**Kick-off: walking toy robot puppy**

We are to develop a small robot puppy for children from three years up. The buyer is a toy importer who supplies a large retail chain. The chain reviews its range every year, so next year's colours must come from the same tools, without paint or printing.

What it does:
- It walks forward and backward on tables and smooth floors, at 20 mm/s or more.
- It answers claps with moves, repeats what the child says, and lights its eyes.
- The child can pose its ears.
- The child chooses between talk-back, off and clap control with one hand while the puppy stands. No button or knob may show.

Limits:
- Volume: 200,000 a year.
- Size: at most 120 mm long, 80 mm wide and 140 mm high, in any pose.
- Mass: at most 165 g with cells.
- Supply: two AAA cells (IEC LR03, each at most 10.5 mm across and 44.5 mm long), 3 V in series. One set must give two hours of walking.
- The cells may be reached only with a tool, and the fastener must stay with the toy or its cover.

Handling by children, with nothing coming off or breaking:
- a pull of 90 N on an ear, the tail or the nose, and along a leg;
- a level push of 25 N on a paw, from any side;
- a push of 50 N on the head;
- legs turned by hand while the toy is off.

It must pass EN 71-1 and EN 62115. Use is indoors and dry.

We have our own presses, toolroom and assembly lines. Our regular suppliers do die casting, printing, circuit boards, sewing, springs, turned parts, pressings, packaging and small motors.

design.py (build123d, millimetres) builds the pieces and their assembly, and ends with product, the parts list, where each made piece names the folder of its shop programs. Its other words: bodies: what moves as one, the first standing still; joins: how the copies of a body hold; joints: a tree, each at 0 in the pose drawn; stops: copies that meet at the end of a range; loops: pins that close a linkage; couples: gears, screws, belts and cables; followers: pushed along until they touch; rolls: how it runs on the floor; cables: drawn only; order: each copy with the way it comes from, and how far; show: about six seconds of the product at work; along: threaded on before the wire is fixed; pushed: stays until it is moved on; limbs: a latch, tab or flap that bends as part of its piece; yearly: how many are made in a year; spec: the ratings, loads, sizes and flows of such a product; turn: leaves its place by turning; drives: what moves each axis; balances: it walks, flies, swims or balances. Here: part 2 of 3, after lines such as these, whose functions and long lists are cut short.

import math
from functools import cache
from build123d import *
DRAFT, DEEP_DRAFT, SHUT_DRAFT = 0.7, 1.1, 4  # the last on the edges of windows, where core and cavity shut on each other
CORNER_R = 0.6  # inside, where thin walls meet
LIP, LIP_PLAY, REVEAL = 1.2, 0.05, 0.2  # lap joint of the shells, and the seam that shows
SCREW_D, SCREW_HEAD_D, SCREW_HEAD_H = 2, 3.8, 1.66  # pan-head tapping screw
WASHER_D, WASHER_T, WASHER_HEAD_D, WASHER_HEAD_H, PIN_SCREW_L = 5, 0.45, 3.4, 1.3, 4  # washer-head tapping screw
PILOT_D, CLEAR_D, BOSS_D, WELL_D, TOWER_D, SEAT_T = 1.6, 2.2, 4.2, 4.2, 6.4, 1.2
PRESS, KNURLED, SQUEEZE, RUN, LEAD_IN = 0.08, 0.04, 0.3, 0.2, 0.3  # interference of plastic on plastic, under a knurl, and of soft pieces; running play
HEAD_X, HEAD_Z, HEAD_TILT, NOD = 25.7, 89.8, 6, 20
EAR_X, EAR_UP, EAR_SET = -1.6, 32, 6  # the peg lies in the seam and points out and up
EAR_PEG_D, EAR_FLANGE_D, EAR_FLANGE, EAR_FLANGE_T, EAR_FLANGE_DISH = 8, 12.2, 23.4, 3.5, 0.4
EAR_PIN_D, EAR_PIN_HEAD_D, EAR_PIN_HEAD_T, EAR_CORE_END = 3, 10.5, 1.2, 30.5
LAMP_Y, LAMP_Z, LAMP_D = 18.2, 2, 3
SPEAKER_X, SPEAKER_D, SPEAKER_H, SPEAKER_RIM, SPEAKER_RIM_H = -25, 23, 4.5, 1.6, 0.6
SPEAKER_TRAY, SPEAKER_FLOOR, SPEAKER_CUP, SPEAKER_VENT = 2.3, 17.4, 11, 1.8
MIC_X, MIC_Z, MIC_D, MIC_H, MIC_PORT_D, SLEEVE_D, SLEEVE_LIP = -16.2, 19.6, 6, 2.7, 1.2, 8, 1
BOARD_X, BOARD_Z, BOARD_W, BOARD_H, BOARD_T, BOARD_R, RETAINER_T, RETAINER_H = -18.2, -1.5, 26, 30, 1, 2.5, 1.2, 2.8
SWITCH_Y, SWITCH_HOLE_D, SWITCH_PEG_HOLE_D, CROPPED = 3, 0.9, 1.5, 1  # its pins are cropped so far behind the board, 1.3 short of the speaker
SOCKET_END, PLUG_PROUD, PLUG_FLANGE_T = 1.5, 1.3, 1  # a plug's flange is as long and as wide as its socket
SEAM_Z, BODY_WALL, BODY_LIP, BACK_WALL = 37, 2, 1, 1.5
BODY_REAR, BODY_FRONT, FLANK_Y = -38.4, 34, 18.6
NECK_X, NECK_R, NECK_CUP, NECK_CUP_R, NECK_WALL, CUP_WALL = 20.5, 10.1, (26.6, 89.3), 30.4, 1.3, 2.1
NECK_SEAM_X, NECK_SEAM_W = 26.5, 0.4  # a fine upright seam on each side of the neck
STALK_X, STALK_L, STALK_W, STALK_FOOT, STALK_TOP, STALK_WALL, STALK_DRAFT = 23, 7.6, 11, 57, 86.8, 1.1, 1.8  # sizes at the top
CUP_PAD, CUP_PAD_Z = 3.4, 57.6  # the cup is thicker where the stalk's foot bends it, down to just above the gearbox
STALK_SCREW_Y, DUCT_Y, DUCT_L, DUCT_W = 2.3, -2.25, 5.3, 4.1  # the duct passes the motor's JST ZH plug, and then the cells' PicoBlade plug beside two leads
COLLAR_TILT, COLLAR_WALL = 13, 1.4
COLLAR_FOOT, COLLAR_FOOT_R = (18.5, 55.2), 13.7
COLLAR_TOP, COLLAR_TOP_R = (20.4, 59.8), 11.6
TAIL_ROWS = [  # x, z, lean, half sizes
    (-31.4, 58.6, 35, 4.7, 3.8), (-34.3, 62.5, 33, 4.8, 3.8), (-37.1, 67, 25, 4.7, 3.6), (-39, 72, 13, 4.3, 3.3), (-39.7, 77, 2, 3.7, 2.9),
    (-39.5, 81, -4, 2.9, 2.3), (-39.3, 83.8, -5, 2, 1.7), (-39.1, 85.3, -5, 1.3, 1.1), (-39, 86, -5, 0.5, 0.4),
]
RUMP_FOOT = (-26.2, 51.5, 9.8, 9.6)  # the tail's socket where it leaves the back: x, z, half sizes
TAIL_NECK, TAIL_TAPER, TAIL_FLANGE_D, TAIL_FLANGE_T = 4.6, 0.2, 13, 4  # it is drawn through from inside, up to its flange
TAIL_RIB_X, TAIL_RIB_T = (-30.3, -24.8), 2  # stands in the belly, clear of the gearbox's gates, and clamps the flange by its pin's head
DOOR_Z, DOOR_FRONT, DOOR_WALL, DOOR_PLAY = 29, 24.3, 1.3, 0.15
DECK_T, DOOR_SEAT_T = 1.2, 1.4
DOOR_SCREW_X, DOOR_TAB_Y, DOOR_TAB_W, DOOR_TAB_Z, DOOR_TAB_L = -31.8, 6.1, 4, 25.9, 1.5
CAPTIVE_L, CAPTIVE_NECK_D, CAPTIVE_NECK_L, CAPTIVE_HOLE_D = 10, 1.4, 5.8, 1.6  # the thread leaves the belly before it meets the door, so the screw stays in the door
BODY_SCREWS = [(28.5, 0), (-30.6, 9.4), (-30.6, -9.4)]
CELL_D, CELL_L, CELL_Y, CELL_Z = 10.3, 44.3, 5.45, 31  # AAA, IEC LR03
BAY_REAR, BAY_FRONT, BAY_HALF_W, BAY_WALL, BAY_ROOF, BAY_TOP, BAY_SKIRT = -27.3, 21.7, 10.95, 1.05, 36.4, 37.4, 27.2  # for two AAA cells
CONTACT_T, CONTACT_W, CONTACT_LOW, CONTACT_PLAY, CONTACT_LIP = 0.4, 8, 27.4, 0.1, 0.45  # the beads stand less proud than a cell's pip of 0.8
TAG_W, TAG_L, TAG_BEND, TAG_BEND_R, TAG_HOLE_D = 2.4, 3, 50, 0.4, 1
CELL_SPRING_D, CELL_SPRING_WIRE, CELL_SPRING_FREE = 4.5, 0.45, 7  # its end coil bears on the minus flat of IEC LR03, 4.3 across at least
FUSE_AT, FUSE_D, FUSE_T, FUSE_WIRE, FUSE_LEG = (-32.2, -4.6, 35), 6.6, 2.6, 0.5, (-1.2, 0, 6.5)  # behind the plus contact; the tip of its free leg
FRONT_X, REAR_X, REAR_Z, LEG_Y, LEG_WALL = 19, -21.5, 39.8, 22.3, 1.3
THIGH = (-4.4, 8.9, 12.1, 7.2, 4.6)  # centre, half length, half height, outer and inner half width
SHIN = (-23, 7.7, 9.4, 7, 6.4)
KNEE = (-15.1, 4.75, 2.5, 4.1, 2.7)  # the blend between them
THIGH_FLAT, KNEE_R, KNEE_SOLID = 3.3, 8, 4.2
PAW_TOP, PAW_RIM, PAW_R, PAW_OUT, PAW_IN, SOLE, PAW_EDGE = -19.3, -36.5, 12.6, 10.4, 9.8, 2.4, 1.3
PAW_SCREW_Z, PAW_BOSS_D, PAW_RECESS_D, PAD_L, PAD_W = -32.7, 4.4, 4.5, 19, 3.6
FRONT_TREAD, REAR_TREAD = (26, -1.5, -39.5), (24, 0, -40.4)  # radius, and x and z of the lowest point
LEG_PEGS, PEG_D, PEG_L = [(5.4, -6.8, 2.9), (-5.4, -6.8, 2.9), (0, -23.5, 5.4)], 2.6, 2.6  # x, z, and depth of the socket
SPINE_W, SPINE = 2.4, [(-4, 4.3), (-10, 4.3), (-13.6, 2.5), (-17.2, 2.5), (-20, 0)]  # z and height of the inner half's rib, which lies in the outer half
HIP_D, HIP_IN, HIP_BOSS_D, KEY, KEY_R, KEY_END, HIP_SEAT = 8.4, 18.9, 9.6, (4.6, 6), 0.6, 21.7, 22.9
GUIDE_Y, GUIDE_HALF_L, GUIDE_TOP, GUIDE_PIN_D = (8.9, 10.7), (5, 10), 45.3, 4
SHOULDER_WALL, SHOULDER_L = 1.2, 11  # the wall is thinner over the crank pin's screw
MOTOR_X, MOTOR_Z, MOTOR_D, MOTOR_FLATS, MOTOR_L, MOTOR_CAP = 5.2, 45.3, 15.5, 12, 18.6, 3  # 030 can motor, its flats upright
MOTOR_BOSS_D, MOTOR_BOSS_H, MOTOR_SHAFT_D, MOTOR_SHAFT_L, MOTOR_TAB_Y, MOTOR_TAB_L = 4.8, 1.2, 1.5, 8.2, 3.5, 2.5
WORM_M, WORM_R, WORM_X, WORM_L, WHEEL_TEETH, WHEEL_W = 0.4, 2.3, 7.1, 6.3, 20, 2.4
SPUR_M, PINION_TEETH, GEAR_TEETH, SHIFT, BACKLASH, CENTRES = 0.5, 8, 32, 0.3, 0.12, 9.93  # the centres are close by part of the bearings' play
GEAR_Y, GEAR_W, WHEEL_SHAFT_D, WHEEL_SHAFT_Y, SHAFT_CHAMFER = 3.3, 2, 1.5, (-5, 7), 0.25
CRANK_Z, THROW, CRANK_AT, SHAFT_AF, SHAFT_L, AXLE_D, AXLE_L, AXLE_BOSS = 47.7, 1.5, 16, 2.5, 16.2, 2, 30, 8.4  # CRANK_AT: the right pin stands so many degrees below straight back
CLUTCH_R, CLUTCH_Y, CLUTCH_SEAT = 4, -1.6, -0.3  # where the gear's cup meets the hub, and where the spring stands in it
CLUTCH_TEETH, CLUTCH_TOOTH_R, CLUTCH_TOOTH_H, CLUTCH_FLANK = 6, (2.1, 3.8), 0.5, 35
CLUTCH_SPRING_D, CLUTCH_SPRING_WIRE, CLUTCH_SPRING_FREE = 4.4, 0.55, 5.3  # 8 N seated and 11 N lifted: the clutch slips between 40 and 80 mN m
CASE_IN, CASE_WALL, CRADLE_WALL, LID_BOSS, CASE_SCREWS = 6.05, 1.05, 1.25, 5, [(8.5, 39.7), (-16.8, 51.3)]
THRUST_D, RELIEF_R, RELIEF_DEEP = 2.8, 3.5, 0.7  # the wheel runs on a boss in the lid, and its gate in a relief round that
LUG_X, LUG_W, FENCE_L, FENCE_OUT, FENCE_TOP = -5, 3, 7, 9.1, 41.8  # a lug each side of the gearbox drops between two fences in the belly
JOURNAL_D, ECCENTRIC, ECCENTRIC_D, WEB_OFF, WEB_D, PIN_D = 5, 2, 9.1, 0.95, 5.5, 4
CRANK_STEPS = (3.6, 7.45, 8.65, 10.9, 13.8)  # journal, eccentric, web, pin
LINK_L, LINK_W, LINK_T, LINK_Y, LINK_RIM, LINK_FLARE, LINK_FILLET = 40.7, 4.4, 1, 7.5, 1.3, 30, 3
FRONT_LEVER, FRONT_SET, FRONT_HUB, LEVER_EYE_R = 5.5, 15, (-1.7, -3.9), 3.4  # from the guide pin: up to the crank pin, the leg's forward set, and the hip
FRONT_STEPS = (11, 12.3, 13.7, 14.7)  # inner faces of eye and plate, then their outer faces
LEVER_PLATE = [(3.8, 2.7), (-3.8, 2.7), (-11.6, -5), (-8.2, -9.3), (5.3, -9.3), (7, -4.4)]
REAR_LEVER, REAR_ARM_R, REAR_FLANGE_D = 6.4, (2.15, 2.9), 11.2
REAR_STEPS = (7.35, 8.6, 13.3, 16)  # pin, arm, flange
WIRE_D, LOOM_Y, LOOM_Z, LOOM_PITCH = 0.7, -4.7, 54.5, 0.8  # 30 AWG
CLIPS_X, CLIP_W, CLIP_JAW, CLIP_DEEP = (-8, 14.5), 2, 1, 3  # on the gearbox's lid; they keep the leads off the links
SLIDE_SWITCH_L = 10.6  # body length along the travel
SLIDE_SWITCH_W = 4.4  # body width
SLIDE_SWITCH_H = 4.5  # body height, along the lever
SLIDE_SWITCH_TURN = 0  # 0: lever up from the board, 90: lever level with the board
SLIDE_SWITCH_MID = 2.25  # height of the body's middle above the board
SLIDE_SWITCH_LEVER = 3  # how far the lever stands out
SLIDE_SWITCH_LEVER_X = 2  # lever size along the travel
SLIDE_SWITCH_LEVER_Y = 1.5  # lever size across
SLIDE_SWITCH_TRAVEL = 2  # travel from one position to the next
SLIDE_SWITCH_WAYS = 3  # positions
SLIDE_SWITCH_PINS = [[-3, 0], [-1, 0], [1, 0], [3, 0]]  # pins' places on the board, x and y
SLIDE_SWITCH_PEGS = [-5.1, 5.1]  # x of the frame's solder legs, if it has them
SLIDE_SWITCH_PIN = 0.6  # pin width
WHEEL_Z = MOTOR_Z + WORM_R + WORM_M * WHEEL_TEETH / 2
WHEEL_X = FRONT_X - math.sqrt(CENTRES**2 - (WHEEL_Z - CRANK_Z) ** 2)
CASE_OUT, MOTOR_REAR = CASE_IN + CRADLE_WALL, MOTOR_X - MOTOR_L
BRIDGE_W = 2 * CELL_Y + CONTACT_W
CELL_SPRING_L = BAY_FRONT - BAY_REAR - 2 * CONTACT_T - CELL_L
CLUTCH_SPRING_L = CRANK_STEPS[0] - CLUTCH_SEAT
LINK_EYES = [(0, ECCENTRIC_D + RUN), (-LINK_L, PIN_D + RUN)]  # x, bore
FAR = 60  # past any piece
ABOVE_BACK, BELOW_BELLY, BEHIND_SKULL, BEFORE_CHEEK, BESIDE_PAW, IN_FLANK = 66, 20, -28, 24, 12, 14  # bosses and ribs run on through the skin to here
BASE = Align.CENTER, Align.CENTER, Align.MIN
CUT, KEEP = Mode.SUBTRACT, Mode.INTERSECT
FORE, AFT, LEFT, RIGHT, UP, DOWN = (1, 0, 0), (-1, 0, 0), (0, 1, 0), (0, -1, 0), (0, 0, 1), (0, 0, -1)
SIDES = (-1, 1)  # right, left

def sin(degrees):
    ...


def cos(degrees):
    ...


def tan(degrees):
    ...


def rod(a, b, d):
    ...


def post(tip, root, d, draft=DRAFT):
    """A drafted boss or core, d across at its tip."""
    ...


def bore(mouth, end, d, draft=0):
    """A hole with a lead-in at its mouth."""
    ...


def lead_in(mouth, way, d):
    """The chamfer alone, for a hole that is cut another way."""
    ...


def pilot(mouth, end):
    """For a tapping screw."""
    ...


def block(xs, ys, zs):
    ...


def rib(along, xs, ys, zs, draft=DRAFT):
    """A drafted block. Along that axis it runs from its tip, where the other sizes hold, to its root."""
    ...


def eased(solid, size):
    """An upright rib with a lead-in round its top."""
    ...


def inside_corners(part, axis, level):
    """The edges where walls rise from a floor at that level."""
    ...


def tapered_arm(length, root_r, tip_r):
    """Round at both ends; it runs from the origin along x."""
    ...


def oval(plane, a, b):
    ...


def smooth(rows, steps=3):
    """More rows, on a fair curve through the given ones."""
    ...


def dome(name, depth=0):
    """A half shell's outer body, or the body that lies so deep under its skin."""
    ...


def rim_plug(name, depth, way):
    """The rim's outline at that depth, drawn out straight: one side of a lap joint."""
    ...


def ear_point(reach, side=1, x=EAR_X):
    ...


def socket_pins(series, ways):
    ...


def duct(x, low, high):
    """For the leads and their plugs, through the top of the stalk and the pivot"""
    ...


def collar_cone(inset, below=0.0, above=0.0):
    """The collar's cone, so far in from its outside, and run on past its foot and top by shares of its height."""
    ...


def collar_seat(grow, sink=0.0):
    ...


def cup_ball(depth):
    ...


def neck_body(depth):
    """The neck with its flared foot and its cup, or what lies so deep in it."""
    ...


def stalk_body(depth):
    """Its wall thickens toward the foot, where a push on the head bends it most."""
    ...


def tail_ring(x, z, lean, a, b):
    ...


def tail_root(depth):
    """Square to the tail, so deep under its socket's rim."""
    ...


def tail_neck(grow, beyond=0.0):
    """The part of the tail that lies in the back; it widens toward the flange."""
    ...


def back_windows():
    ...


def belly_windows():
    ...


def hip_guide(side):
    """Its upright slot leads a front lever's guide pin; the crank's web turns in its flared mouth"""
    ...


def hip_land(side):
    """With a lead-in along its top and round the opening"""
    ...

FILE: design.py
def make_back_shell():
    rim = SEAM_Z + REVEAL
    x, z, lean, a, b = TAIL_ROWS[0]
    with BuildPart() as room:
        add(dome("back", BODY_WALL).moved(Pos(0, 0, BODY_WALL - BACK_WALL)))  # thicker at the seam than along the back
        add(dome("back", SHOULDER_WALL) & rib("z", (FRONT_X - SHOULDER_L / 2, FRONT_X + SHOULDER_L / 2), (-FAR, FAR), (COLLAR_FOOT[1] - 2.4, SEAM_Z)))
        add(neck_body(NECK_WALL))
        add(cup_ball(CUP_PAD) & block((NECK_X - NECK_R, FAR), (-FAR, FAR), (CUP_PAD_Z, ABOVE_BACK)), mode=CUT)
        add(stalk_body(STALK_WALL))
        add([post((x, y, rim), (x, y, ABOVE_BACK), BOSS_D) for x, y in BODY_SCREWS], mode=CUT)
        add(rod(tail_root(TAIL_NECK).origin, tail_root(-TAIL_NECK).origin, 2 * TAIL_FLANGE_D), mode=CUT)  # flat seat for the tail's flange
        for hold in (MOTOR_X - 4, MOTOR_REAR + 1.5):  # ribs that hold the gearbox down
            add(rib("z", (hold - 0.6, hold + 0.6), (-2, 2), (MOTOR_Z + MOTOR_D / 2 + CRADLE_WALL + 0.1, ABOVE_BACK)), mode=CUT)
    with BuildPart() as back:
        add(dome("back"))
        add(collar_seat(0.1), mode=CUT)
        add(neck_body(0))
        add(stalk_body(0))
        add(Solid.make_loft([oval(Plane((RUMP_FOOT[0], 0, RUMP_FOOT[1])), *RUMP_FOOT[2:]), tail_ring(x, z, lean, a + 0.8, b + 0.8)], ruled=True))  # the rim is wider, so that it fills
        add(room.part, mode=CUT)
        with BuildPart(mode=CUT):
            add(rim_plug("back", BODY_LIP - LIP_PLAY, (0, 0, LIP + 0.1 - REVEAL)))
            add([post((x, y, rim), (x, y, ABOVE_BACK), BOSS_D) for x, y in BODY_SCREWS], mode=CUT)
        add([pilot((x, y, rim), (x, y, rim + 8)) for x, y in BODY_SCREWS], mode=CUT)
        add(duct(STALK_X, STALK_TOP - SEAT_T - 0.1, STALK_TOP + 1), mode=CUT)
        add(rod((STALK_X, STALK_SCREW_Y, STALK_TOP + 1), (STALK_X, STALK_SCREW_Y, STALK_TOP - 2), CLEAR_D), mode=CUT)
        add(tail_neck(-PRESS, 0.5), mode=CUT)
        beside = math.sqrt(NECK_R**2 - (NECK_SEAM_X - NECK_X) ** 2)
        add([post((NECK_SEAM_X, side * beside, COLLAR_TOP[1] - 2), (NECK_SEAM_X, side * beside, ABOVE_BACK), NECK_SEAM_W) for side in SIDES], mode=CUT)
        add(back_windows(), mode=CUT)
    return back.part


def bay_body(depth):
    """The room for the cells, grown by depth; rounded along its roof."""
    bay = rib("z", (BAY_REAR - depth, BAY_FRONT + depth), (-BAY_HALF_W - depth, BAY_HALF_W + depth), (min(BAY_ROOF + depth, BAY_TOP), BELOW_BELLY), 0.55)
    return bay.fillet(CORNER_R + depth, bay.edges().group_by(Axis.Z)[-1].filter_by(Axis.X))


def tab_windows():
    return [rib("z", (DOOR_FRONT - 0.5, DOOR_FRONT + DOOR_TAB_L + 0.4), (y - DOOR_TAB_W / 2 - RUN, y + DOOR_TAB_W / 2 + RUN), (DOOR_TAB_Z, DOOR_Z + DECK_T + 0.5), SHUT_DRAFT) for y in (DOOR_TAB_Y, -DOOR_TAB_Y)]


def belly_room():
    """Rounded where the deck meets the bay, and where it meets the wall from one hip's land round the rump to the other"""
    level = DOOR_Z + DECK_T
    with BuildPart() as deck:
        add([block((-FAR, DOOR_FRONT + DECK_T), (-FAR, FAR), (0, level)), bay_body(BAY_WALL)])
        fillet(inside_corners(deck.part, Axis.Z, level), CORNER_R)
    with BuildPart() as room:
        add(dome("belly", BODY_WALL))
        add([deck.part, *map(hip_land, SIDES)], mode=CUT)
        fillet(room.edges().filter_by_position(Axis.Z, level - 0.01, level + 0.01).sort_by(SortBy.LENGTH)[-2:], CORNER_R)
    return room.part


def make_belly_shell():
    top, slot = SEAM_Z + REVEAL, CONTACT_T + CONTACT_PLAY
    thread, tip = (DOOR_Z - DOOR_SEAT_T + length for length in (CAPTIVE_NECK_L, CAPTIVE_L))
    with BuildPart() as fittings:
        add([post((x, y, top), (x, y, BELOW_BELLY), TOWER_D) for x, y in BODY_SCREWS])
        add(rib("z", (BODY_SCREWS[0][0], BODY_FRONT), (-2.6, 2.6), (SEAM_Z, BELOW_BELLY)))  # ties the front tower to the chest
        add(post((DOOR_SCREW_X, 0, tip + 2), (DOOR_SCREW_X, 0, DOOR_Z), BOSS_D + 0.4))
        add(rib("z", TAIL_RIB_X, (-TAIL_RIB_T / 2, TAIL_RIB_T / 2), (STALK_FOOT, DOOR_Z)).split(tail_root(TAIL_NECK + TAIL_FLANGE_T - SQUEEZE / 2 + EAR_PIN_HEAD_T), Keep.BOTTOM))
        for side in (1, -1):
            add([hip_guide(side), hip_land(side)])
            for way in SIDES:
                near = LUG_X + way * (LUG_W + RUN) / 2  # fences round the gearbox's lug
                add(eased(rib("z", (near, near + way * FENCE_L), (side * (CASE_OUT + 0.15), side * FENCE_OUT), (FENCE_TOP, BAY_TOP - 0.5)), 0.5))
    with BuildPart() as belly:
        add(dome("belly"))
        add(block((-FAR, FAR), (-FAR, FAR), (SEAM_Z, FAR)) - rim_plug("belly", BODY_LIP + LIP_PLAY, (0, 0, -2 * LIP)), mode=CUT)
        add(belly_room() - fittings.part, mode=CUT)
        add(fittings.part & block((-FAR, FAR), (-FAR, FAR), (SEAM_Z + LIP - 0.4, FAR)))
        add(rib("z", (-FAR, DOOR_FRONT), (-FAR, FAR), (DOOR_Z, 0)) - rib("z", (BAY_REAR - BAY_WALL - 0.1, BAY_FRONT + BAY_WALL + 0.1), (-10, 10), (BAY_SKIRT, DOOR_Z + 1)), mode=CUT)
        with BuildPart(mode=CUT):
            add(bay_body(0))
            add(rib("z", (BAY_REAR - 1, BAY_FRONT - 4), (-0.5, 0.5), (BAY_ROOF - 2.2, BAY_TOP)), mode=CUT)  # ridge between the cells
            for end, way in ((BAY_REAR, 1), (BAY_FRONT, -1)):  # beads that the contacts slide behind
                inner, outer = CELL_Y - CONTACT_W / 2 + CONTACT_LIP, CELL_Y + CONTACT_W / 2 - CONTACT_LIP
                for ys in ((outer, 11.5), (-outer, -11.5), (-inner, inner))[: 3 if way > 0 else 2]:
                    add(rib("z", (end - way, end + way * (slot + CONTACT_LIP)), ys, (DOOR_Z, BAY_TOP)), mode=CUT)
        for end, way, y, width, tag in ((BAY_REAR, 1, CELL_Y, CONTACT_W, CELL_Y), (BAY_REAR, 1, -CELL_Y, CONTACT_W, -CELL_Y), (BAY_FRONT, -1, 0, BRIDGE_W, -CELL_Y)):
            add(rib("z", (end, end + way * slot), (y - width / 2 - CONTACT_PLAY, y + width / 2 + CONTACT_PLAY), (BAY_ROOF, BAY_SKIRT), 0.55), mode=CUT)
            add(block((end, end + way * (slot + 0.1)), (tag - TAG_W / 2 - CONTACT_PLAY, tag + TAG_W / 2 + CONTACT_PLAY), (BAY_ROOF - 1, BAY_TOP + 1)), mode=CUT)
        for x, y in BODY_SCREWS:
            add([post((x, y, top - SEAT_T), (x, y, BELOW_BELLY), WELL_D), rod((x, y, top - 2), (x, y, top + 1), CLEAR_D)], mode=CUT)
        add([bore((DOOR_SCREW_X, 0, DOOR_Z), (DOOR_SCREW_X, 0, thread), CLEAR_D + 0.4, DRAFT), pilot((DOOR_SCREW_X, 0, thread), (DOOR_SCREW_X, 0, tip + 0.8))], mode=CUT)
        add(tab_windows(), mode=CUT)
        add(belly_windows(), mode=CUT)
    return belly.part


def make_battery_door():
    front = DOOR_FRONT - DOOR_PLAY
    with BuildPart() as room:
        add(dome("belly", DOOR_WALL))
        add(post((DOOR_SCREW_X, 0, DOOR_Z), (DOOR_SCREW_X, 0, BELOW_BELLY), TOWER_D), mode=CUT)
        for y in (DOOR_TAB_Y, -DOOR_TAB_Y):
            add(rib("z", (front - 1.1, front + 1), (y - DOOR_TAB_W / 2, y + DOOR_TAB_W / 2), (DOOR_TAB_Z + 1.1, BELOW_BELLY)), mode=CUT)
    with BuildPart() as door:
        add(dome("belly"))
        add(room.part, mode=CUT)
        add(block((-FAR, front), (-FAR, FAR), (0, DOOR_Z - DOOR_PLAY)), mode=KEEP)
        add(rod((DOOR_SCREW_X, 0, DOOR_Z - 1), (DOOR_SCREW_X, 0, DOOR_Z), TOWER_D - 0.6))
        for y in (DOOR_TAB_Y, -DOOR_TAB_Y):
            add(block((front - 0.5, front + DOOR_TAB_L), (y - DOOR_TAB_W / 2, y + DOOR_TAB_W / 2), (DOOR_TAB_Z + 0.05, DOOR_TAB_Z + 1.1)))
        add([post((DOOR_SCREW_X, 0, DOOR_Z - DOOR_SEAT_T), (DOOR_SCREW_X, 0, BELOW_BELLY), WELL_D), rod((DOOR_SCREW_X, 0, BELOW_BELLY), (DOOR_SCREW_X, 0, FAR), CAPTIVE_HOLE_D)], mode=CUT)
    return door.part


def make_collar():
    with BuildPart() as collar:
        add(collar_cone(0))
        fillet(collar.edges().filter_by(GeomType.LINE, reverse=True).filter_by(lambda e: e.length > 30), 0.35)
        add(collar_cone(COLLAR_WALL - 0.05, 0.1, 0.1), mode=CUT)
        add(post((NECK_X, 0, ABOVE_BACK), (NECK_X, 0, 45), 2 * NECK_R + 0.05), mode=CUT)
    return collar.part


def make_tail():
    with BuildPart() as flange:
        add([rib("y", (-FAR, FAR), (side * TAIL_FLANGE_D / 2, 0), (0.08 - TAIL_FLANGE_T, -0.04)) for side in SIDES])
        Cylinder(TAIL_FLANGE_D / 2, FAR, mode=KEEP)
    with BuildPart() as tail:
        add(Solid.make_loft([tail_ring(*row) for row in smooth(TAIL_ROWS)]))
        add(tail_neck(0))
        add(tail_root(TAIL_NECK - 0.05).location * flange.part)
        mouth, deep = TAIL_NECK + TAIL_FLANGE_T, EAR_CORE_END - EAR_FLANGE + EAR_FLANGE_T  # as deep as in the ear
        add(bore(tail_root(mouth).origin, tail_root(mouth - deep).origin, EAR_PIN_D - SQUEEZE), mode=CUT)
    return tail.part


def contact_outline(width, tag_x):
    """The flat blank's corners, with y up from its lower edge."""
    plate = BAY_ROOF - CONTACT_LOW
    top = BAY_TOP - CONTACT_LOW + math.radians(TAG_BEND) * (TAG_BEND_R + CONTACT_T / 2) + TAG_L
    half = [(width / 2, 0, 0), (width / 2, 0, plate), (TAG_W / 2, tag_x, plate), (TAG_W / 2, tag_x, top)]
    return [(at + x, y) for x, at, y in half] + [(at - x, y) for x, at, y in half[::-1]]


def contact_blank(width, tag_x):
    corners = contact_outline(width, tag_x)
    with BuildPart() as blank:
        with BuildSketch() as outline:
            Polygon(*corners, align=None)
            fillet(outline.vertices(), 0.3)
            with Locations((tag_x, corners[3][1] - TAG_W / 2)):
                Circle(TAG_HOLE_D / 2, mode=CUT)
        extrude(amount=CONTACT_T)
    return blank.part


def contact(width, tag_x):
    """Its tag goes through the bay's roof and is bent over there"""
    blank, start = contact_blank(width, tag_x), BAY_TOP - CONTACT_LOW
    run, fold = math.radians(TAG_BEND) * (TAG_BEND_R + CONTACT_T / 2), Axis((0, start, CONTACT_T + TAG_BEND_R), (1, 0, 0))
    with BuildPart() as plate:
        add(blank & block((-FAR, FAR), (0, start), (-1, 1)))
        revolve(plate.faces().sort_by(Axis.Y)[-1], fold, TAG_BEND)
        add((blank & block((-FAR, FAR), (start + run, FAR), (-1, 1))).moved(Pos(0, -run, 0)).rotate(fold, TAG_BEND))
    return plate.part


def make_cell_contact():
    return contact(CONTACT_W, 0)


def make_bridge_contact():
    return contact(BRIDGE_W, CELL_Y)


def coil(d, wire, length):
    with BuildPart() as spring:
        with BuildSketch():
            Circle(d / 2)
            Circle(d / 2 - wire, mode=CUT)
        extrude(amount=length)
    return spring.part


def make_cell_spring():
    return coil(CELL_SPRING_D, CELL_SPRING_WIRE, CELL_SPRING_L)


# ------------------------------------------------------------------ legs
def lobe(profile, half_length, half_width, side):
    """A turned form, flattened across; its middle lies just past the parting, for draft."""
    flat = Matrix([[side, 0, 0, 0], [0, side * (half_width + 0.4) / half_length, 0, -0.4 * side], [0, 0, 1, 0]])
    return Solid.revolve(profile, 180, Axis.Z).transform_geometry(flat)


def leg_body(side, depth=0):
    """Thigh, shin, paw and knee of the outer (1) or inner (-1) half, or what lies so deep in them."""
    lobes = []
    for centre, a, c, out, inward in (THIGH, SHIN):
        with BuildSketch(Plane.XZ) as half:
            with Locations((0, centre)):
                Ellipse(a - depth, c - depth)
            split(bisect_by=Plane.YZ)
        lobes.append(lobe(half.sketch.face(), a - depth, (out if side > 0 else inward) - depth, side))
    sole_r = (PAW_R**2 + SOLE**2) / (2 * SOLE)
    with BuildSketch(Plane.XZ) as half:
        with Locations((0, PAW_RIM)):
            Ellipse(PAW_R - depth, PAW_TOP - PAW_RIM - depth)
        with Locations((0, PAW_RIM - SOLE + sole_r)):
            Circle(sole_r - depth, mode=KEEP)
        split(bisect_by=Plane.YZ)
        fillet([v for v in half.vertices() if v.X > PAW_R / 2], max(PAW_EDGE - depth, 0.4))
    lobes.append(lobe(half.sketch.face(), PAW_R - depth, (PAW_OUT if side > 0 else PAW_IN) - depth, side))
    centre, a, c, out, inward = KNEE
    with BuildSketch(Plane.XZ) as half:
        with Locations((0, centre)):
            Rectangle(2 * a, 2 * c, align=(Align.MIN, Align.CENTER))
        with Locations((a + KNEE_R, centre)):
            Circle(KNEE_R + depth, mode=CUT)
    lobes.append(lobe(half.sketch.face(), a - depth, (out if side > 0 else inward) - depth, side))
    with BuildPart() as body:
        add(lobes[0] if side > 0 else lobes[0] - block((-FAR, FAR), (depth - THIGH_FLAT, -FAR), (-FAR, FAR)))
        for part in lobes[1:]:
            add(part)
        if not depth:
            add(block((-FAR, FAR), (0, side * FAR), (-FAR, FAR)), mode=KEEP)
    return body.part


def pad_slot():
    return block((-PAD_L / 2, PAD_L / 2), (-PAD_W / 2, PAD_W / 2), (-FAR, PAW_SCREW_Z - 2.8))


def knee_fill(side):
    """Each half is solid through the knee"""
    return rib("y", (-FAR, FAR), (-side, side * BESIDE_PAW), (KNEE[0] - KNEE_SOLID / 2, KNEE[0] + KNEE_SOLID / 2))


def spine(play=0.0):
    """Runs from the hip through the knee"""
    with BuildSketch(Plane.YZ) as outline:
        Polygon(*[(y + play, z) for z, y in SPINE], (-BESIDE_PAW, SPINE[-1][0]), (-BESIDE_PAW, SPINE[0][0]), align=None)
    blade = rib("y", (-SPINE_W / 2 - play, SPINE_W / 2 + play), (SPINE[0][1] + 1, -BESIDE_PAW), (SPINE[0][0], SPINE[-1][0] + 0.3))
    return blade & Solid.extrude(outline.sketch.face().moved(Pos(-SPINE_W, 0, 0)), (2 * SPINE_W, 0, 0))


def make_outer_leg():
    gap = PAD_W / 2
    with BuildPart() as room:
        add(leg_body(1, LEG_WALL))
        add(post((0, gap, PAW_SCREW_Z), (0, BESIDE_PAW, PAW_SCREW_Z), PAW_BOSS_D + 0.8), mode=CUT)
        add([post((x, 0, z), (x, BESIDE_PAW, z), PEG_D + 2.2) for x, z, _ in LEG_PEGS], mode=CUT)
        add(knee_fill(1), mode=CUT)
    with BuildPart() as leg:
        add(leg_body(1))
        add(room.part, mode=CUT)
        add([pad_slot(), spine(RUN / 4)], mode=CUT)
        add(rod((0, -gap, PAW_SCREW_Z), (0, gap, PAW_SCREW_Z), PAW_BOSS_D))  # the screw's boss goes through the pad's eye
        add(pilot((0, -gap, PAW_SCREW_Z), (0, 8, PAW_SCREW_Z)), mode=CUT)
        for x, z, deep in LEG_PEGS:  # the round pegs crush into hexagons; the paw's screw holds the halves
            with BuildSketch(Plane((x, 0, z), x_dir=UP, z_dir=LEFT)):
                RegularPolygon((PEG_D - PRESS) / 2, 6, major_radius=False)
            extrude(amount=deep, mode=CUT)
            add(lead_in((x, 0, z), LEFT, PEG_D), mode=CUT)
    return leg.part


def hip_key(play=0.0, turn=0.0):
    with BuildSketch() as key:
        RectangleRounded(KEY[0] + play, KEY[1] + play, KEY_R, rotation=turn)
    return key.sketch


def make_inner_leg():
    gap, seat = PAD_W / 2, HIP_SEAT - LEG_Y
    with BuildPart() as room:
        add(leg_body(-1, LEG_WALL))
        add(post((0, -gap, PAW_SCREW_Z), (0, -BESIDE_PAW, PAW_SCREW_Z), PAW_RECESS_D + 2.2), mode=CUT)
        add([post((x, 0, z), (x, -BESIDE_PAW, z), PEG_D + 1) for x, z, _ in LEG_PEGS], mode=CUT)
        for part in (post((0, seat, 0), (0, -BESIDE_PAW, 0), HIP_BOSS_D), knee_fill(-1), spine()):
            add(part, mode=CUT)
    with BuildPart() as leg:
        add(leg_body(-1))
        add(room.part, mode=CUT)
        add([rod((x, 0, z), (x, PEG_L, z), PEG_D) for x, z, _ in LEG_PEGS])
        chamfer(leg.edges().group_by(Axis.Y)[-1], LEAD_IN)
        add([post((0, seat, 0), (0, -0.5, 0), HIP_BOSS_D), rod((0, HIP_IN - LEG_Y, 0), (0, -0.5, 0), HIP_BOSS_D - 0.6)])
        add(spine() & block((-FAR, FAR), (-0.5, FAR), (-FAR, FAR)))
        add(pad_slot(), mode=CUT)
        add(post((0, -gap - SEAT_T, PAW_SCREW_Z), (0, -BESIDE_PAW, PAW_SCREW_Z), PAW_RECESS_D), mode=CUT)
        with BuildSketch(Plane.XZ.offset(LEG_Y - KEY_END)):
            add(hip_key(RUN / 2))
        extrude(amount=KEY_END - HIP_IN, mode=CUT)
        add([rod((0, seat, z), (0, -BESIDE_PAW, z), CLEAR_D) for z in (0, PAW_SCREW_Z)], mode=CUT)
    return leg.part


def paw_pad(radius, x, low):
    """Its tread stands out of the sole and grips the floor. Origin on the paw's screw, y up."""
    with BuildPart() as pad:
        with BuildSketch() as outline:
            with Locations((x, low - PAW_SCREW_Z + radius)):
                Circle(radius)
            with Locations((0, -2)):
                Rectangle(PAD_L, FAR, align=(Align.CENTER, Align.MAX), mode=KEEP)
            fillet(outline.vertices(), 0.4)
            Circle(PAW_BOSS_D / 2 + 2)
            Circle((PAW_BOSS_D - SQUEEZE) / 2, mode=CUT)
        extrude(amount=PAD_W / 2, both=True)
    return pad.part


def make_front_pad():
    return paw_pad(*FRONT_TREAD)


def make_rear_pad():
    return paw_pad(*REAR_TREAD)


# ------------------------------------------------------------------ drive (each piece but the worm lies with z across the body)
def spur_outline(module, teeth, thinned, shift=0.0, addendum=1.0):
    """Involute teeth of 20 degrees, the first on +x."""
    pitch = module * teeth / 2
    base, tip, root = pitch * cos(20), pitch + module * (addendum + shift), pitch - module * (1.25 - shift)
    involute = lambda r: math.sqrt((r / base) ** 2 - 1) - math.acos(base / r)
    half = (math.pi / 2 * module + 2 * shift * module * tan(20) - thinned) / (2 * pitch) + involute(pitch)
    start = max(base, root + 0.05)
    radii = start, (start + tip) / 2, tip
    edges = []
    for k in range(teeth):
        at = lambda r, way, n=k: Vector(r, 0).rotate(Axis.Z, 360 * n / teeth + way * math.degrees(half - involute(max(r, start))))
        edges += [Edge.make_line(at(root, -1), at(start, -1)), Edge.make_three_point_arc(*(at(r, -1) for r in radii)), Edge.make_line(at(tip, -1), at(tip, 1))]
        edges += [Edge.make_three_point_arc(*(at(r, 1) for r in radii[::-1])), Edge.make_line(at(start, 1), at(root, 1)), Edge.make_line(at(root, 1), at(root, -1, k + 1))]
    return Face(Wire(edges))


def make_worm():
    """One start, right hand; a groove lies on +x at z = 0."""
    lead, tip, root = math.pi * WORM_M, WORM_R + 0.9 * WORM_M, WORM_R - 1.2 * WORM_M
    half = lambda r: lead / 4 + BACKLASH / 2 + (r - WORM_R) * tan(20)
    section = Face(Wire.make_polygon([(r, 0, way * half(r)) for r, way in ((root, -1), (tip + 0.1, -1), (tip + 0.1, 1), (root, 1))]))
    groove = Solid.sweep(section, Wire([Edge.make_helix(lead, lead, WORM_R)]), is_frenet=True)
    with BuildPart() as worm:
        Cylinder(tip, WORM_L, align=BASE, rotation=(0, 0, 90))
        for k in range(-1, math.ceil(WORM_L / lead) + 1):
            add(groove.moved(Location((0, 0, k * lead))), mode=CUT)
        add(bore((0, 0, 0), (0, 0, WORM_L + 1), MOTOR_SHAFT_D - KNURLED), mode=CUT)
    return worm.part


def make_worm_wheel():
    with BuildPart() as wheel:
        with BuildSketch():
            add(spur_outline(WORM_M, WHEEL_TEETH, BACKLASH / 2, addendum=0.9))
        extrude(amount=WHEEL_W / 2, both=True)
        with BuildSketch(Plane.XY.offset(WHEEL_W / 2)):
            add(spur_outline(SPUR_M, PINION_TEETH, 0, SHIFT))
        extrude(amount=CASE_IN - RUN - WHEEL_W / 2)
        add(bore((0, 0, -WHEEL_W / 2), (0, 0, FAR), WHEEL_SHAFT_D + RUN / 2), mode=CUT)
    return wheel.part


def clutch_teeth(end_play=0.0):
    """Radial ridges with sloping flanks, which ride out of their grooves when the legs are forced round."""
    flank, (inner, outer) = CLUTCH_TOOTH_H / tan(CLUTCH_FLANK), CLUTCH_TOOTH_R
    section = [(inner - end_play, way * (0.25 + flank * share), CLUTCH_Y + CLUTCH_TOOTH_H * (1 - share)) for way, share in ((-1, 1), (-1, 0), (1, 0), (1, 1))]
    ridge = Solid.extrude(Face(Wire.make_polygon(section)), (outer - inner + 2 * end_play, 0, 0))
    return [ridge.rotate(Axis.Z, 360 * k / CLUTCH_TEETH) for k in range(CLUTCH_TEETH)]


def make_crank_gear():
    """It turns and slides freely on the left crank's journal; the spring in its cup presses it on the hub."""
    with BuildPart() as gear:
        with BuildSketch(Plane.XY.offset(GEAR_Y)):
            add(spur_outline(SPUR_M, GEAR_TEETH, BACKLASH, -SHIFT))
        extrude(amount=GEAR_W)
        add(post((0, 0, CLUTCH_Y), (0, 0, GEAR_Y), 2 * CLUTCH_R))
        add(clutch_teeth(0.3), mode=CUT)
        add(rod((0, 0, CLUTCH_Y), (0, 0, CLUTCH_SEAT), SHAFT_AF / cos(30) + RUN), mode=CUT)
        add(bore((0, 0, GEAR_Y + GEAR_W), (0, 0, CLUTCH_SEAT), JOURNAL_D + RUN / 2), mode=CUT)
    return gear.part


def make_clutch_hub():
    """Pressed fast on the shaft, against the right crank."""
    with BuildPart() as hub:
        add(rod((0, 0, -CRANK_STEPS[0]), (0, 0, CLUTCH_Y), 2 * CLUTCH_R))
        add(clutch_teeth())
        with BuildSketch():
            RegularPolygon((SHAFT_AF - KNURLED) / 2, 6, major_radius=False)
        extrude(amount=FAR, both=True, mode=CUT)
        add(lead_in((0, 0, CLUTCH_Y), DOWN, SHAFT_AF), mode=CUT)
    return hub.part


def make_clutch_spring():
    return coil(CLUTCH_SPRING_D, CLUTCH_SPRING_WIRE, CLUTCH_SPRING_L)

def make_crankshaft():
    with BuildPart() as shaft:
        with BuildSketch():
            RegularPolygon(SHAFT_AF / 2, 6, major_radius=False)
        extrude(amount=SHAFT_L / 2, both=True)
        add(pin(SHAFT_AF / cos(30) + 0.01, SHAFT_L), mode=KEEP)
    return shaft.part


def pin(d, length):
    with BuildPart() as shaft:
        Cylinder(d / 2, length)
        chamfer(shaft.edges().filter_by(GeomType.CIRCLE), SHAFT_CHAMFER)
    return shaft.part


def make_wheel_shaft():
    return pin(WHEEL_SHAFT_D, WHEEL_SHAFT_Y[1] - WHEEL_SHAFT_Y[0])


def make_rear_axle():
    return pin(AXLE_D, AXLE_L)


def make_crank():
    """Its pin, on +x, works the front leg; the eccentric opposite works the rear leg."""
    journal, eccentric, web, pin, end = CRANK_STEPS
    with BuildPart() as crank:
        add(rod((0, 0, journal), (0, 0, eccentric), JOURNAL_D))
        add(rod((-ECCENTRIC, 0, eccentric), (-ECCENTRIC, 0, web), ECCENTRIC_D))
        add(rod((WEB_OFF, 0, web), (WEB_OFF, 0, pin), WEB_D))
        add(rod((THROW, 0, pin), (THROW, 0, end), PIN_D))
        chamfer(crank.edges().group_by(Axis.Z)[-1] + crank.edges().group_by(Axis.Z)[0], 0.2)
        with BuildSketch():
            RegularPolygon((SHAFT_AF - KNURLED) / 2, 6, major_radius=False)
        extrude(amount=SHAFT_L / 2, mode=CUT)  # the shaft's end stops in it
        add([lead_in((0, 0, journal), UP, SHAFT_AF), pilot((THROW, 0, end), (THROW, 0, end - PIN_SCREW_L - 0.6))], mode=CUT)
    return crank.part


def link_flare(x, bore_d):
    """Where the bar's edge leaves an eye's rim, and where it runs into the straight."""
    way, r = (1 if x else -1), bore_d / 2 + LINK_RIM
    leaves = r * sin(LINK_FLARE), r * cos(LINK_FLARE)
    return [(x + way * leaves[0], leaves[1]), (x + way * (leaves[0] + (leaves[1] - LINK_W / 2) / tan(LINK_FLARE)), LINK_W / 2)]


def make_link():
    """Flat and straight, so that its thrust does not bend it."""
    edge = link_flare(*LINK_EYES[0]) + link_flare(*LINK_EYES[1])[::-1]
    with BuildPart() as link:
        with BuildSketch() as outline:
            Polygon(*edge, *[(x, -y) for x, y in edge[::-1]], align=None)
            fillet([v for v in outline.vertices() if abs(v.Y) < LINK_W / 2 + 0.01], LINK_FILLET)
            for x, d in LINK_EYES:
                with Locations((x, 0)):
                    Circle(d / 2 + LINK_RIM)
                    Circle(d / 2, mode=CUT)
        extrude(amount=LINK_T)
    return link.part


def lever_hub(start, turn):
    """Passes through the flank; its key turns the leg."""
    with BuildPart() as hub:
        add(post((0, 0, HIP_IN), (0, 0, start), HIP_D - 0.1))
        with BuildSketch(Plane.XY.offset(HIP_IN)):
            add(hip_key(0, turn))
        extrude(amount=KEY_END - HIP_IN)
        chamfer(hub.edges().group_by(Axis.Z)[-1], LEAD_IN)
    return hub.part


def front_lever(hand):
    """Origin on the guide pin, y up to the crank pin; hand * x is forward. A screw's washer keeps the eye on the pin, and the plate overlaps both sides of the opening at every angle."""
    inner, step, eye, outer = FRONT_STEPS
    x, y = hand * FRONT_HUB[0], FRONT_HUB[1]
    with BuildPart() as lever:
        with BuildSketch(Plane.XY.offset(step)) as plate:
            Polygon(*[(hand * u, v) for u, v in LEVER_PLATE][::hand], align=None)
            fillet(plate.vertices(), 1.5)
        extrude(amount=outer - step)
        chamfer(lever.edges().group_by(Axis.Z)[-1], 0.4)
        with BuildSketch(Plane.XY.offset(inner)):
            SlotCenterPoint((0, FRONT_LEVER / 2 + RUN), (0, FRONT_LEVER), 2 * LEVER_EYE_R)
        extrude(amount=eye - inner)
        chamfer(lever.edges().filter_by(GeomType.CIRCLE).filter_by_position(Axis.Z, eye, eye).sort_by(Axis.Y)[-1], 0.7)
        add(rod((0, 0, GUIDE_Y[0]), (0, 0, inner), GUIDE_PIN_D))
        chamfer(lever.edges().group_by(Axis.Z)[0], 0.2)
        add(lever_hub(outer, hand * FRONT_SET).moved(Pos(x, y)))
        add([bore((0, FRONT_LEVER, inner), (0, FRONT_LEVER, eye), PIN_D + RUN), pilot((x, y, KEY_END), (x, y, step + 1.2))], mode=CUT)
    return lever.part


def make_right_front_lever():
    return front_lever(1)


def make_left_front_lever():
    return front_lever(-1)


def make_rear_lever():
    """Its arm reaches in to the link, which a screw's washer keeps on the pin; its flange lies behind the flank."""
    tip, arm, step, outer = REAR_STEPS
    with BuildPart() as lever:
        with BuildSketch(Plane.XY.offset(arm)):
            add(tapered_arm(REAR_LEVER, *REAR_ARM_R), rotation=90)
        extrude(amount=step - arm, taper=-DRAFT)
        extrude(lever.faces().sort_by(Axis.Z)[-1], amount=outer - step - 1)
        add(rod((0, REAR_LEVER, tip), (0, REAR_LEVER, arm), PIN_D))
        chamfer(lever.edges().group_by(Axis.Z)[0], 0.1)
        add([rod((0, 0, step), (0, 0, outer), REAR_FLANGE_D), lever_hub(outer, 0)])
        add([bore((0, 0, arm), (0, 0, AXLE_L / 2 + 0.5), AXLE_D + RUN * 0.75), post((0, REAR_LEVER / 2, step), (0, REAR_LEVER / 2, arm), 1.9)], mode=CUT)
        add([pilot((0, REAR_LEVER, tip), (0, REAR_LEVER, step)), pilot((0, 0, KEY_END), (0, 0, AXLE_L / 2 + 0.5))], mode=CUT)
    return lever.part


def cradle(grow):
    """Half of the motor's can, grown by a wall, with draft."""
    can = rod((-FAR, MOTOR_Z, 0), (FAR, MOTOR_Z, 0), MOTOR_D + 0.1 + 2 * grow)
    return can & rib("z", (MOTOR_REAR - grow, MOTOR_X + grow), (0, FAR), (CASE_IN + grow, 0), 0.55)


def gear_rooms(gear_side, grow):
    """Pockets for wheel, worm, clutch and gear, or with grow the body round them."""

    def at(x, y, r, deep):
        drum = post((x, y, deep + grow), (x, y, 0), 2 * (r + grow))
        return drum.fillet(1.3, drum.edges().group_by(Axis.Z)[-1]) if grow and deep else drum

    rooms = [at(WHEEL_X, WHEEL_Z, WORM_M * (WHEEL_TEETH / 2 + 1) + RUN, WHEEL_W / 2 + RUN)]
    rooms.append(rib("z", (MOTOR_X + 1.1 - grow, FRONT_X - 2), (MOTOR_Z - 3.1 - grow, MOTOR_Z + 3.1 + grow), (3.2 + grow, 0)))
    gear_r = SPUR_M * (GEAR_TEETH / 2 + 1 - SHIFT) + RUN
    if gear_side:
        return rooms + [at(FRONT_X, CRANK_Z, gear_r, CASE_IN), at(WHEEL_X, WHEEL_Z, SPUR_M * (PINION_TEETH / 2 + 1) + 0.4, CASE_IN)]
    rooms.append(at(WHEEL_X, WHEEL_Z, RELIEF_R, WHEEL_W / 2 + RUN + RELIEF_DEEP))
    return rooms + [at(FRONT_X, CRANK_Z, CLUTCH_R + 0.4, CASE_IN)] + ([at(FRONT_X, CRANK_Z, gear_r + 0.05, 0)] if grow else [])


def gearbox_openings():
    return [
        rod((MOTOR_REAR - 2, MOTOR_Z, 0), (MOTOR_X + 2, MOTOR_Z, 0), MOTOR_BOSS_D + 0.1),
        rib("z", (MOTOR_REAR - 2, MOTOR_REAR + 1), (MOTOR_Z - 1.3, MOTOR_Z + 1.3), (MOTOR_TAB_Y + 0.7, 0), SHUT_DRAFT),  # for the terminals
        rib("z", (MOTOR_REAR - 0.05, MOTOR_X + 0.05), (0, BAY_TOP + 1.2), (3.6, 0), SHUT_DRAFT),  # the bay's roof is its floor
        rib("z", (MOTOR_X - 0.5, MOTOR_X + 2.5), (MOTOR_Z + 2, MOTOR_Z + MOTOR_D / 2 + 0.1), (WHEEL_W / 2 + RUN, 0)),  # the wheel runs close before the motor
        rib("z", (REAR_X + BOSS_D / 2 + 0.1, MOTOR_REAR - CRADLE_WALL), (REAR_Z - 1, REAR_Z + 0.8), (CASE_IN, 0)),  # hollows the beam
        rib("z", (BODY_SCREWS[0][0] - 2.8, FAR), (0, FAR), (2.7, 0), SHUT_DRAFT),  # the body's front boss passes
    ]


def wire_clip(x):
    """Two beaded jaws, open outward."""
    floor, half = -LOOM_Y - LOOM_PITCH, LOOM_PITCH + 0.05
    mouth = floor + CLIP_DEEP
    jaw = [(half, floor), (half, mouth - 1), (half - 0.2, mouth - 0.5), (half, mouth)]
    slot = Face(Wire.make_polygon([(x - CLIP_W, LOOM_Z + way * y, z) for way in SIDES for y, z in jaw[::way]]))
    return rib("z", (x - CLIP_W / 2, x + CLIP_W / 2), (LOOM_Z - half - CLIP_JAW, LOOM_Z + half + CLIP_JAW), (mouth, 0)) - Solid.extrude(slot, (2 * CLIP_W, 0, 0))


def gearbox_half(gear_side):
    """x forward, y up, z outward from the split."""
    boss = CASE_IN + CASE_WALL if gear_side else LID_BOSS
    with BuildPart() as half:
        add(cradle(CRADLE_WALL))
        add(gear_rooms(gear_side, CASE_WALL))
        add([post((x, y, boss), (x, y, 0), BOSS_D) for x, y in CASE_SCREWS])
        add(rib("z", (CASE_SCREWS[1][0], MOTOR_REAR - 0.5), (CASE_SCREWS[1][1] - 1.2, CASE_SCREWS[1][1] + 1.2), (LID_BOSS - 0.4, 0)))
        add(rib("z", (REAR_X, MOTOR_X), (BAY_TOP - 1, FENCE_TOP), (CASE_OUT, 0)))  # beam and rib lead the link's thrust from the axle to the crank's bearing
        add(rib("z", (MOTOR_X, FRONT_X), (CRANK_Z - 0.7, CRANK_Z + 0.7), (CASE_OUT, 0)))
        add(rod((FRONT_X, CRANK_Z, CASE_IN), (FRONT_X, CRANK_Z, CASE_OUT), JOURNAL_D + 3))
        add(post((REAR_X, REAR_Z, AXLE_BOSS), (REAR_X, REAR_Z, 0), BOSS_D + 0.2))
        add(block((LUG_X - LUG_W / 2, LUG_X + LUG_W / 2), (BAY_TOP - 1, FENCE_TOP), (CASE_OUT, FENCE_OUT)))
        if not gear_side:
            add(post((WHEEL_X, WHEEL_Z, 1 - WHEEL_SHAFT_Y[0]), (WHEEL_X, WHEEL_Z, 0), 3.8))
            add([wire_clip(x) for x in CLIPS_X])
        add(cradle(0), mode=CUT)
        add(gear_rooms(gear_side, 0), mode=CUT)
        add(gearbox_openings(), mode=CUT)
        if not gear_side:
            add(post((WHEEL_X, WHEEL_Z, WHEEL_W / 2 + RUN), (WHEEL_X, WHEEL_Z, WHEEL_W / 2 + CASE_WALL), THRUST_D))
        add(rib("z", (-FAR, FAR), (0, BAY_TOP), (0, FAR / 4), 0.55), mode=CUT)
        add(bore((FRONT_X, CRANK_Z, CASE_OUT), (FRONT_X, CRANK_Z, 0), JOURNAL_D + RUN * 0.75), mode=CUT)
        add(post((REAR_X, REAR_Z, AXLE_BOSS), (REAR_X, REAR_Z, 0), AXLE_D + RUN / 2, 0.55), mode=CUT)
        add(rod((WHEEL_X, WHEEL_Z, 0), (WHEEL_X, WHEEL_Z, FAR if gear_side else -WHEEL_SHAFT_Y[0]), WHEEL_SHAFT_D + (RUN / 4 if gear_side else -KNURLED / 2)), mode=CUT)
        add([pilot((x, y, 0), (x, y, boss)) if gear_side else post((x, y, boss), (x, y, 0), CLEAR_D) for x, y in CASE_SCREWS], mode=CUT)
    return half.part


def make_gearbox_lid():
    return gearbox_half(False)


def make_gearbox_case():
    return mirror(gearbox_half(True), Plane.XY)


# ------------------------------------------------------------------ bought parts
def make_screw(length, neck=0):
    with BuildPart() as screw:
        with BuildSketch(Plane.XZ):
            Polygon((0, -length), (0.2, -length), (SCREW_D / 2, 1.6 - length), (SCREW_D / 2, 0), (SCREW_HEAD_D / 2, 0), (SCREW_HEAD_D / 2, 0.96), (1.3, SCREW_HEAD_H), (0, SCREW_HEAD_H), align=None)
        revolve(axis=Axis.Z)
        with BuildSketch(Plane.XY.offset(SCREW_HEAD_H)):
            Rectangle(2, 0.5)
            Rectangle(0.5, 2)
        extrude(amount=-1, mode=CUT)
        if neck:
            add(rod((0, 0, 0), (0, 0, -neck), SCREW_HEAD_D) - rod((0, 0, 0), (0, 0, -neck), CAPTIVE_NECK_D), mode=CUT)
    return screw.part


def make_pin_screw():
    with BuildPart() as screw:
        add(make_screw(PIN_SCREW_L) & block((-FAR, FAR), (-FAR, FAR), (-FAR, 0)))
        with BuildSketch(Plane.XZ):
            Polygon((0, 0), (WASHER_D / 2, 0), (WASHER_D / 2, WASHER_T - 0.15), (WASHER_HEAD_D / 2, WASHER_T), (WASHER_HEAD_D / 2 - 0.15, WASHER_HEAD_H - 0.4), (1, WASHER_HEAD_H), (0, WASHER_HEAD_H), align=None)
        revolve(axis=Axis.Z)
        with BuildSketch(Plane.XY.offset(WASHER_HEAD_H)):
            Rectangle(1.8, 0.5)
            Rectangle(0.5, 1.8)
        extrude(amount=-0.9, mode=CUT)
    return screw.part


def make_motor():
    with BuildPart() as motor:
        for less, top, length in ((0, 0, MOTOR_L - MOTOR_CAP), (1, MOTOR_CAP - MOTOR_L, MOTOR_CAP)):  # can, end cap
            with BuildSketch(Plane.XY.offset(top)):
                Circle((MOTOR_D - less) / 2)
                Rectangle(MOTOR_FLATS - less, FAR, mode=KEEP)
            extrude(amount=-length)
        fillet(motor.faces().sort_by(Axis.Z)[-1].edges(), 0.7)
        add(rod((0, 0, -MOTOR_L - MOTOR_TAB_L / 2), (0, 0, MOTOR_BOSS_H), MOTOR_BOSS_D))
        Cylinder(MOTOR_SHAFT_D / 2 + 0.02, 2 * MOTOR_BOSS_H + 2, mode=CUT)
        with Locations((-MOTOR_TAB_Y, 0, -MOTOR_L - MOTOR_TAB_L), (MOTOR_TAB_Y, 0, -MOTOR_L - MOTOR_TAB_L)):
            Box(0.4, 2, MOTOR_TAB_L, align=BASE)
    return motor.part


def make_motor_shaft():
    with BuildPart() as shaft:
        add(rod((0, 0, -MOTOR_BOSS_H - 0.9), (0, 0, MOTOR_SHAFT_L), MOTOR_SHAFT_D))
        chamfer(shaft.edges().group_by(Axis.Z)[-1], 0.2)
    return shaft.part


def make_motor_capacitor():
    """A ceramic disc whose leads lie across the motor's terminals."""
    with BuildPart() as capacitor:
        Cylinder(2, 2, align=BASE)
        fillet(capacitor.edges().filter_by(GeomType.CIRCLE), 0.7)
        Box(2 * MOTOR_TAB_Y + 0.8, 0.5, 0.5, align=BASE)
    return capacitor.part


def on_tag(along, proud, y):
    """A point over the bent part of a cell contact's tag."""
    r = CONTACT_T + TAG_BEND_R
    return Vector(BAY_REAR + r - (r + proud) * cos(TAG_BEND) + along * sin(TAG_BEND), y, BAY_TOP + (r + proud) * sin(TAG_BEND) + along * cos(TAG_BEND))


def make_fuse():
    """One leg is bent to lie on the plus contact's tag."""
    bend, tip = (on_tag(along, FUSE_WIRE / 2 - 0.02, FUSE_AT[1]) - Vector(FUSE_AT) for along in (0, TAG_L - 0.4))
    with BuildPart() as fuse:
        Cylinder(FUSE_D / 2, FUSE_T, rotation=(90, 0, 0))
        fillet(fuse.edges().filter_by(GeomType.CIRCLE), 1)
        add(rod((FUSE_LEG[0], 0, 0), FUSE_LEG, FUSE_WIRE))
        with BuildLine() as leg:
            FilletPolyline((1.2, 0, 0), (1.2, 0, bend.Z), bend, tip, radius=0.6)
        with BuildSketch(Plane((1.2, 0, 0))):
            Circle(FUSE_WIRE / 2)
        sweep(path=leg.wire())
    return fuse.part


def make_cell():
    with BuildPart() as cell:
        Cylinder(CELL_D / 2, CELL_L - 1.2, align=BASE)
        chamfer(cell.edges().filter_by(GeomType.CIRCLE), 0.4)
        Cylinder(1.85, CELL_L, align=BASE)
    return cell.part


def make_lamp():
    with BuildPart() as lamp:
        Cylinder(LAMP_D / 2, 5.2, align=BASE)
        fillet(lamp.edges().group_by(Axis.Z)[-1], 1.4)
        Cylinder(1.9, 1, align=BASE)
        with Locations((0, 1.25, -4), (0, -1.25, -4)):
            Box(0.5, 0.5, 4, align=BASE)
    return lamp.part


def make_speaker():
    a, b, g = SPEAKER_D / 2 - SPEAKER_RIM - 0.6, SPEAKER_FLOOR / 2, -SPEAKER_RIM_H
    with BuildPart() as basket:
        with BuildSketch(Plane.XZ):  # pressed tray, with the gasket on its rim
            Polygon((0, -SPEAKER_TRAY), (b, -SPEAKER_TRAY), (a, g), (SPEAKER_D / 2 - SPEAKER_RIM, g), (SPEAKER_D / 2 - SPEAKER_RIM, 0), (SPEAKER_D / 2, 0), (SPEAKER_D / 2, g - 0.5), (a + 0.5, g - 0.5), (b + 0.4, -SPEAKER_TRAY - 0.5), (0, -SPEAKER_TRAY - 0.5), align=None)
        revolve(axis=Axis.Z)
        with PolarLocations((SPEAKER_CUP + SPEAKER_FLOOR) / 4, 4, 45):
            Cylinder(SPEAKER_VENT / 2, FAR, mode=CUT)
        add(rod((0, 0, -SPEAKER_H), (0, 0, -SPEAKER_TRAY), SPEAKER_CUP))  # magnet
        add(block((-2.2, 2.2), (-SPEAKER_CUP / 2 - 0.3, -b), (-SPEAKER_TRAY - 1.1, -SPEAKER_TRAY - 0.5)))  # terminals
    return basket.part


def make_speaker_cone():
    a, g, c = SPEAKER_D / 2 - SPEAKER_RIM, -SPEAKER_RIM_H, SPEAKER_CUP / 3
    line = [(0, -0.9), (c / 2, -1.1), (c, -1.7), (a - 1, g), (a - 0.02, g)]
    with BuildPart() as cone:
        with BuildSketch(Plane.XZ):
            Polygon(*line, *[(r, z + 0.25) for r, z in line[::-1]], align=None)
        revolve(axis=Axis.Z)
    return cone.part


def make_microphone():
    with BuildPart() as capsule:
        Cylinder(MIC_D / 2, MIC_H, align=BASE)
        fillet(capsule.edges().filter_by(GeomType.CIRCLE), 0.2)
        Cylinder(2.2, MIC_H + 0.2, align=BASE)  # dust cloth
        with Locations((-1.1, 0, 0), (1.1, 0, 0)):
            Cylinder(0.65, 0.4)  # solder pads
    return capsule.part


def make_slide_switch_body():
    run = SLIDE_SWITCH_TRAVEL * (SLIDE_SWITCH_WAYS - 1)
    with BuildPart() as body:
        with Locations(Location((0, 0, SLIDE_SWITCH_MID), (SLIDE_SWITCH_TURN, 0, 0))):
            Box(SLIDE_SWITCH_L - 0.4, SLIDE_SWITCH_W - 0.4, SLIDE_SWITCH_H)  # base
            with Locations((0, 0, 0.4)):
                Box(SLIDE_SWITCH_L, SLIDE_SWITCH_W, SLIDE_SWITCH_H - 0.8)  # steel frame folded round it
            with Locations((0, 0, SLIDE_SWITCH_H / 2)):
                Box(SLIDE_SWITCH_LEVER_X + run + 0.2, SLIDE_SWITCH_LEVER_Y + 0.2, 2, mode=Mode.SUBTRACT)
        with Locations(*[(x, y, -BOARD_T - CROPPED) for x, y in SLIDE_SWITCH_PINS]):
            Box(SLIDE_SWITCH_PIN, 0.4, 3, align=BASE)
        with Locations(*[(x, 0, -BOARD_T - CROPPED) for x in SLIDE_SWITCH_PEGS]):
            Box(0.3, 1.1, 3, align=BASE)
    return body.part


def make_slide_switch_lever():
    with BuildPart() as lever:  # drawn at the -x end of its travel
        with Locations(Location((-SLIDE_SWITCH_TRAVEL * (SLIDE_SWITCH_WAYS - 1) / 2, 0, SLIDE_SWITCH_MID), (SLIDE_SWITCH_TURN, 0, 0))):
            with Locations((0, 0, SLIDE_SWITCH_H / 2 - 0.95)):
                Box(SLIDE_SWITCH_LEVER_X, SLIDE_SWITCH_LEVER_Y, SLIDE_SWITCH_LEVER + 0.95, align=(Align.CENTER, Align.CENTER, Align.MIN))
    return lever.part


def plug_outline(series, ways, play):
    pitch, width, _, _ = series
    with BuildSketch() as outline:
        Rectangle(width - 1.2 + play, pitch * ways + 0.4 + play)
        with Locations((width / 2 - 0.6, 0)):
            Rectangle(0.7 + play, 1 + play)  # key
    return outline.sketch


def make_socket(series, ways):
    pitch, width, height, hole = series
    with BuildPart() as socket:
        Box(width, pitch * (ways - 1) + 2 * SOCKET_END, height, align=BASE)
        with BuildSketch(Plane.XY.offset(1.2)):
            add(plug_outline(series, ways, 0.02))
        extrude(amount=height, mode=CUT)
        with Locations(*[(0, y, -BOARD_T - 0.8) for y in socket_pins(series, ways)]):
            Cylinder(hole / 2 - 0.1, BOARD_T + 0.8, align=BASE)
    return socket.part


def make_plug(series, ways):
    pitch, width, height, _ = series
    with BuildPart() as plug:
        with BuildSketch(Plane.XY.offset(1.2)):
            add(plug_outline(series, ways, 0))
        extrude(amount=height + PLUG_PROUD - 1.2)
        with Locations((0, 0, height + PLUG_PROUD - PLUG_FLANGE_T)):
            Box(width, pitch * (ways - 1) + 2 * SOCKET_END, PLUG_FLANGE_T, align=BASE)
    return plug.part


# ------------------------------------------------------------------ the pose
HEAD = Location((HEAD_X, 0, HEAD_Z), (0, HEAD_TILT, 0))
BOARD = HEAD * Plane.YZ.offset(BOARD_X).location
MOTOR = Plane((MOTOR_X, 0, MOTOR_Z), x_dir=(0, 1, 0), z_dir=(1, 0, 0)).location
MESH = math.degrees(math.atan2(WHEEL_Z - CRANK_Z, WHEEL_X - FRONT_X))  # from the crankshaft toward the wheel


def across(x, z, side, turn=0.0):
    """z outward on that side, and x turned up from forward."""
    return Plane((x, 0, z), x_dir=(cos(turn), 0, sin(turn)), z_dir=(0, side, 0)).location


def facing(point, way):
    return Plane(point, z_dir=way).location


def crank_turn(side):
    return CRANK_AT + (0 if side > 0 else 180)


def on_crank(side, radius):
    return FRONT_X + radius * cos(crank_turn(side)), CRANK_Z + radius * sin(crank_turn(side))


def guide_pin(side):
    """Its height, and how far the front lever swings the paw forward about it."""
    x, z = on_crank(side, THROW)
    swing = math.degrees(math.asin((FRONT_X - x) / FRONT_LEVER))
    return z - FRONT_LEVER * cos(swing), swing


def front_hip(side):
    (z, swing), (u, v) = guide_pin(side), FRONT_HUB
    return FRONT_X + u * cos(swing) - v * sin(swing), z + u * sin(swing) + v * cos(swing), swing + FRONT_SET


def rear_swing(side):
    x, z = on_crank(side, -ECCENTRIC)
    span = math.hypot(x - REAR_X, z - REAR_Z)
    return math.degrees(math.atan2(z - REAR_Z, x - REAR_X) + math.acos((span**2 + REAR_LEVER**2 - LINK_L**2) / (2 * span * REAR_LEVER))) - 90


def link_pin(side):
    return REAR_X - REAR_LEVER * sin(rear_swing(side)), REAR_Z + REAR_LEVER * cos(rear_swing(side))


def link_place(side):
    (x, z), (u, w) = on_crank(side, -ECCENTRIC), link_pin(side)
    return across(x, z, side, math.degrees(math.atan2(z - w, x - u))) * Pos(0, 0, LINK_Y)


def lever_place(side, x, z, swing):
    return across(x, z, side, swing + (180 if side > 0 else 0))


def hip_place(side, x, z, swing):
    return Location((x, side * LEG_Y, z), (0, -swing, 0))


def ear_place(side):
    """Turned on its peg, so that it hangs straight."""
    return HEAD * Pos(EAR_X, 0, 0) * Location((0, 0, 0), tuple(ear_point(1, side, 0)), -side * EAR_SET) * Rot(0, 0, 90 - 90 * side)
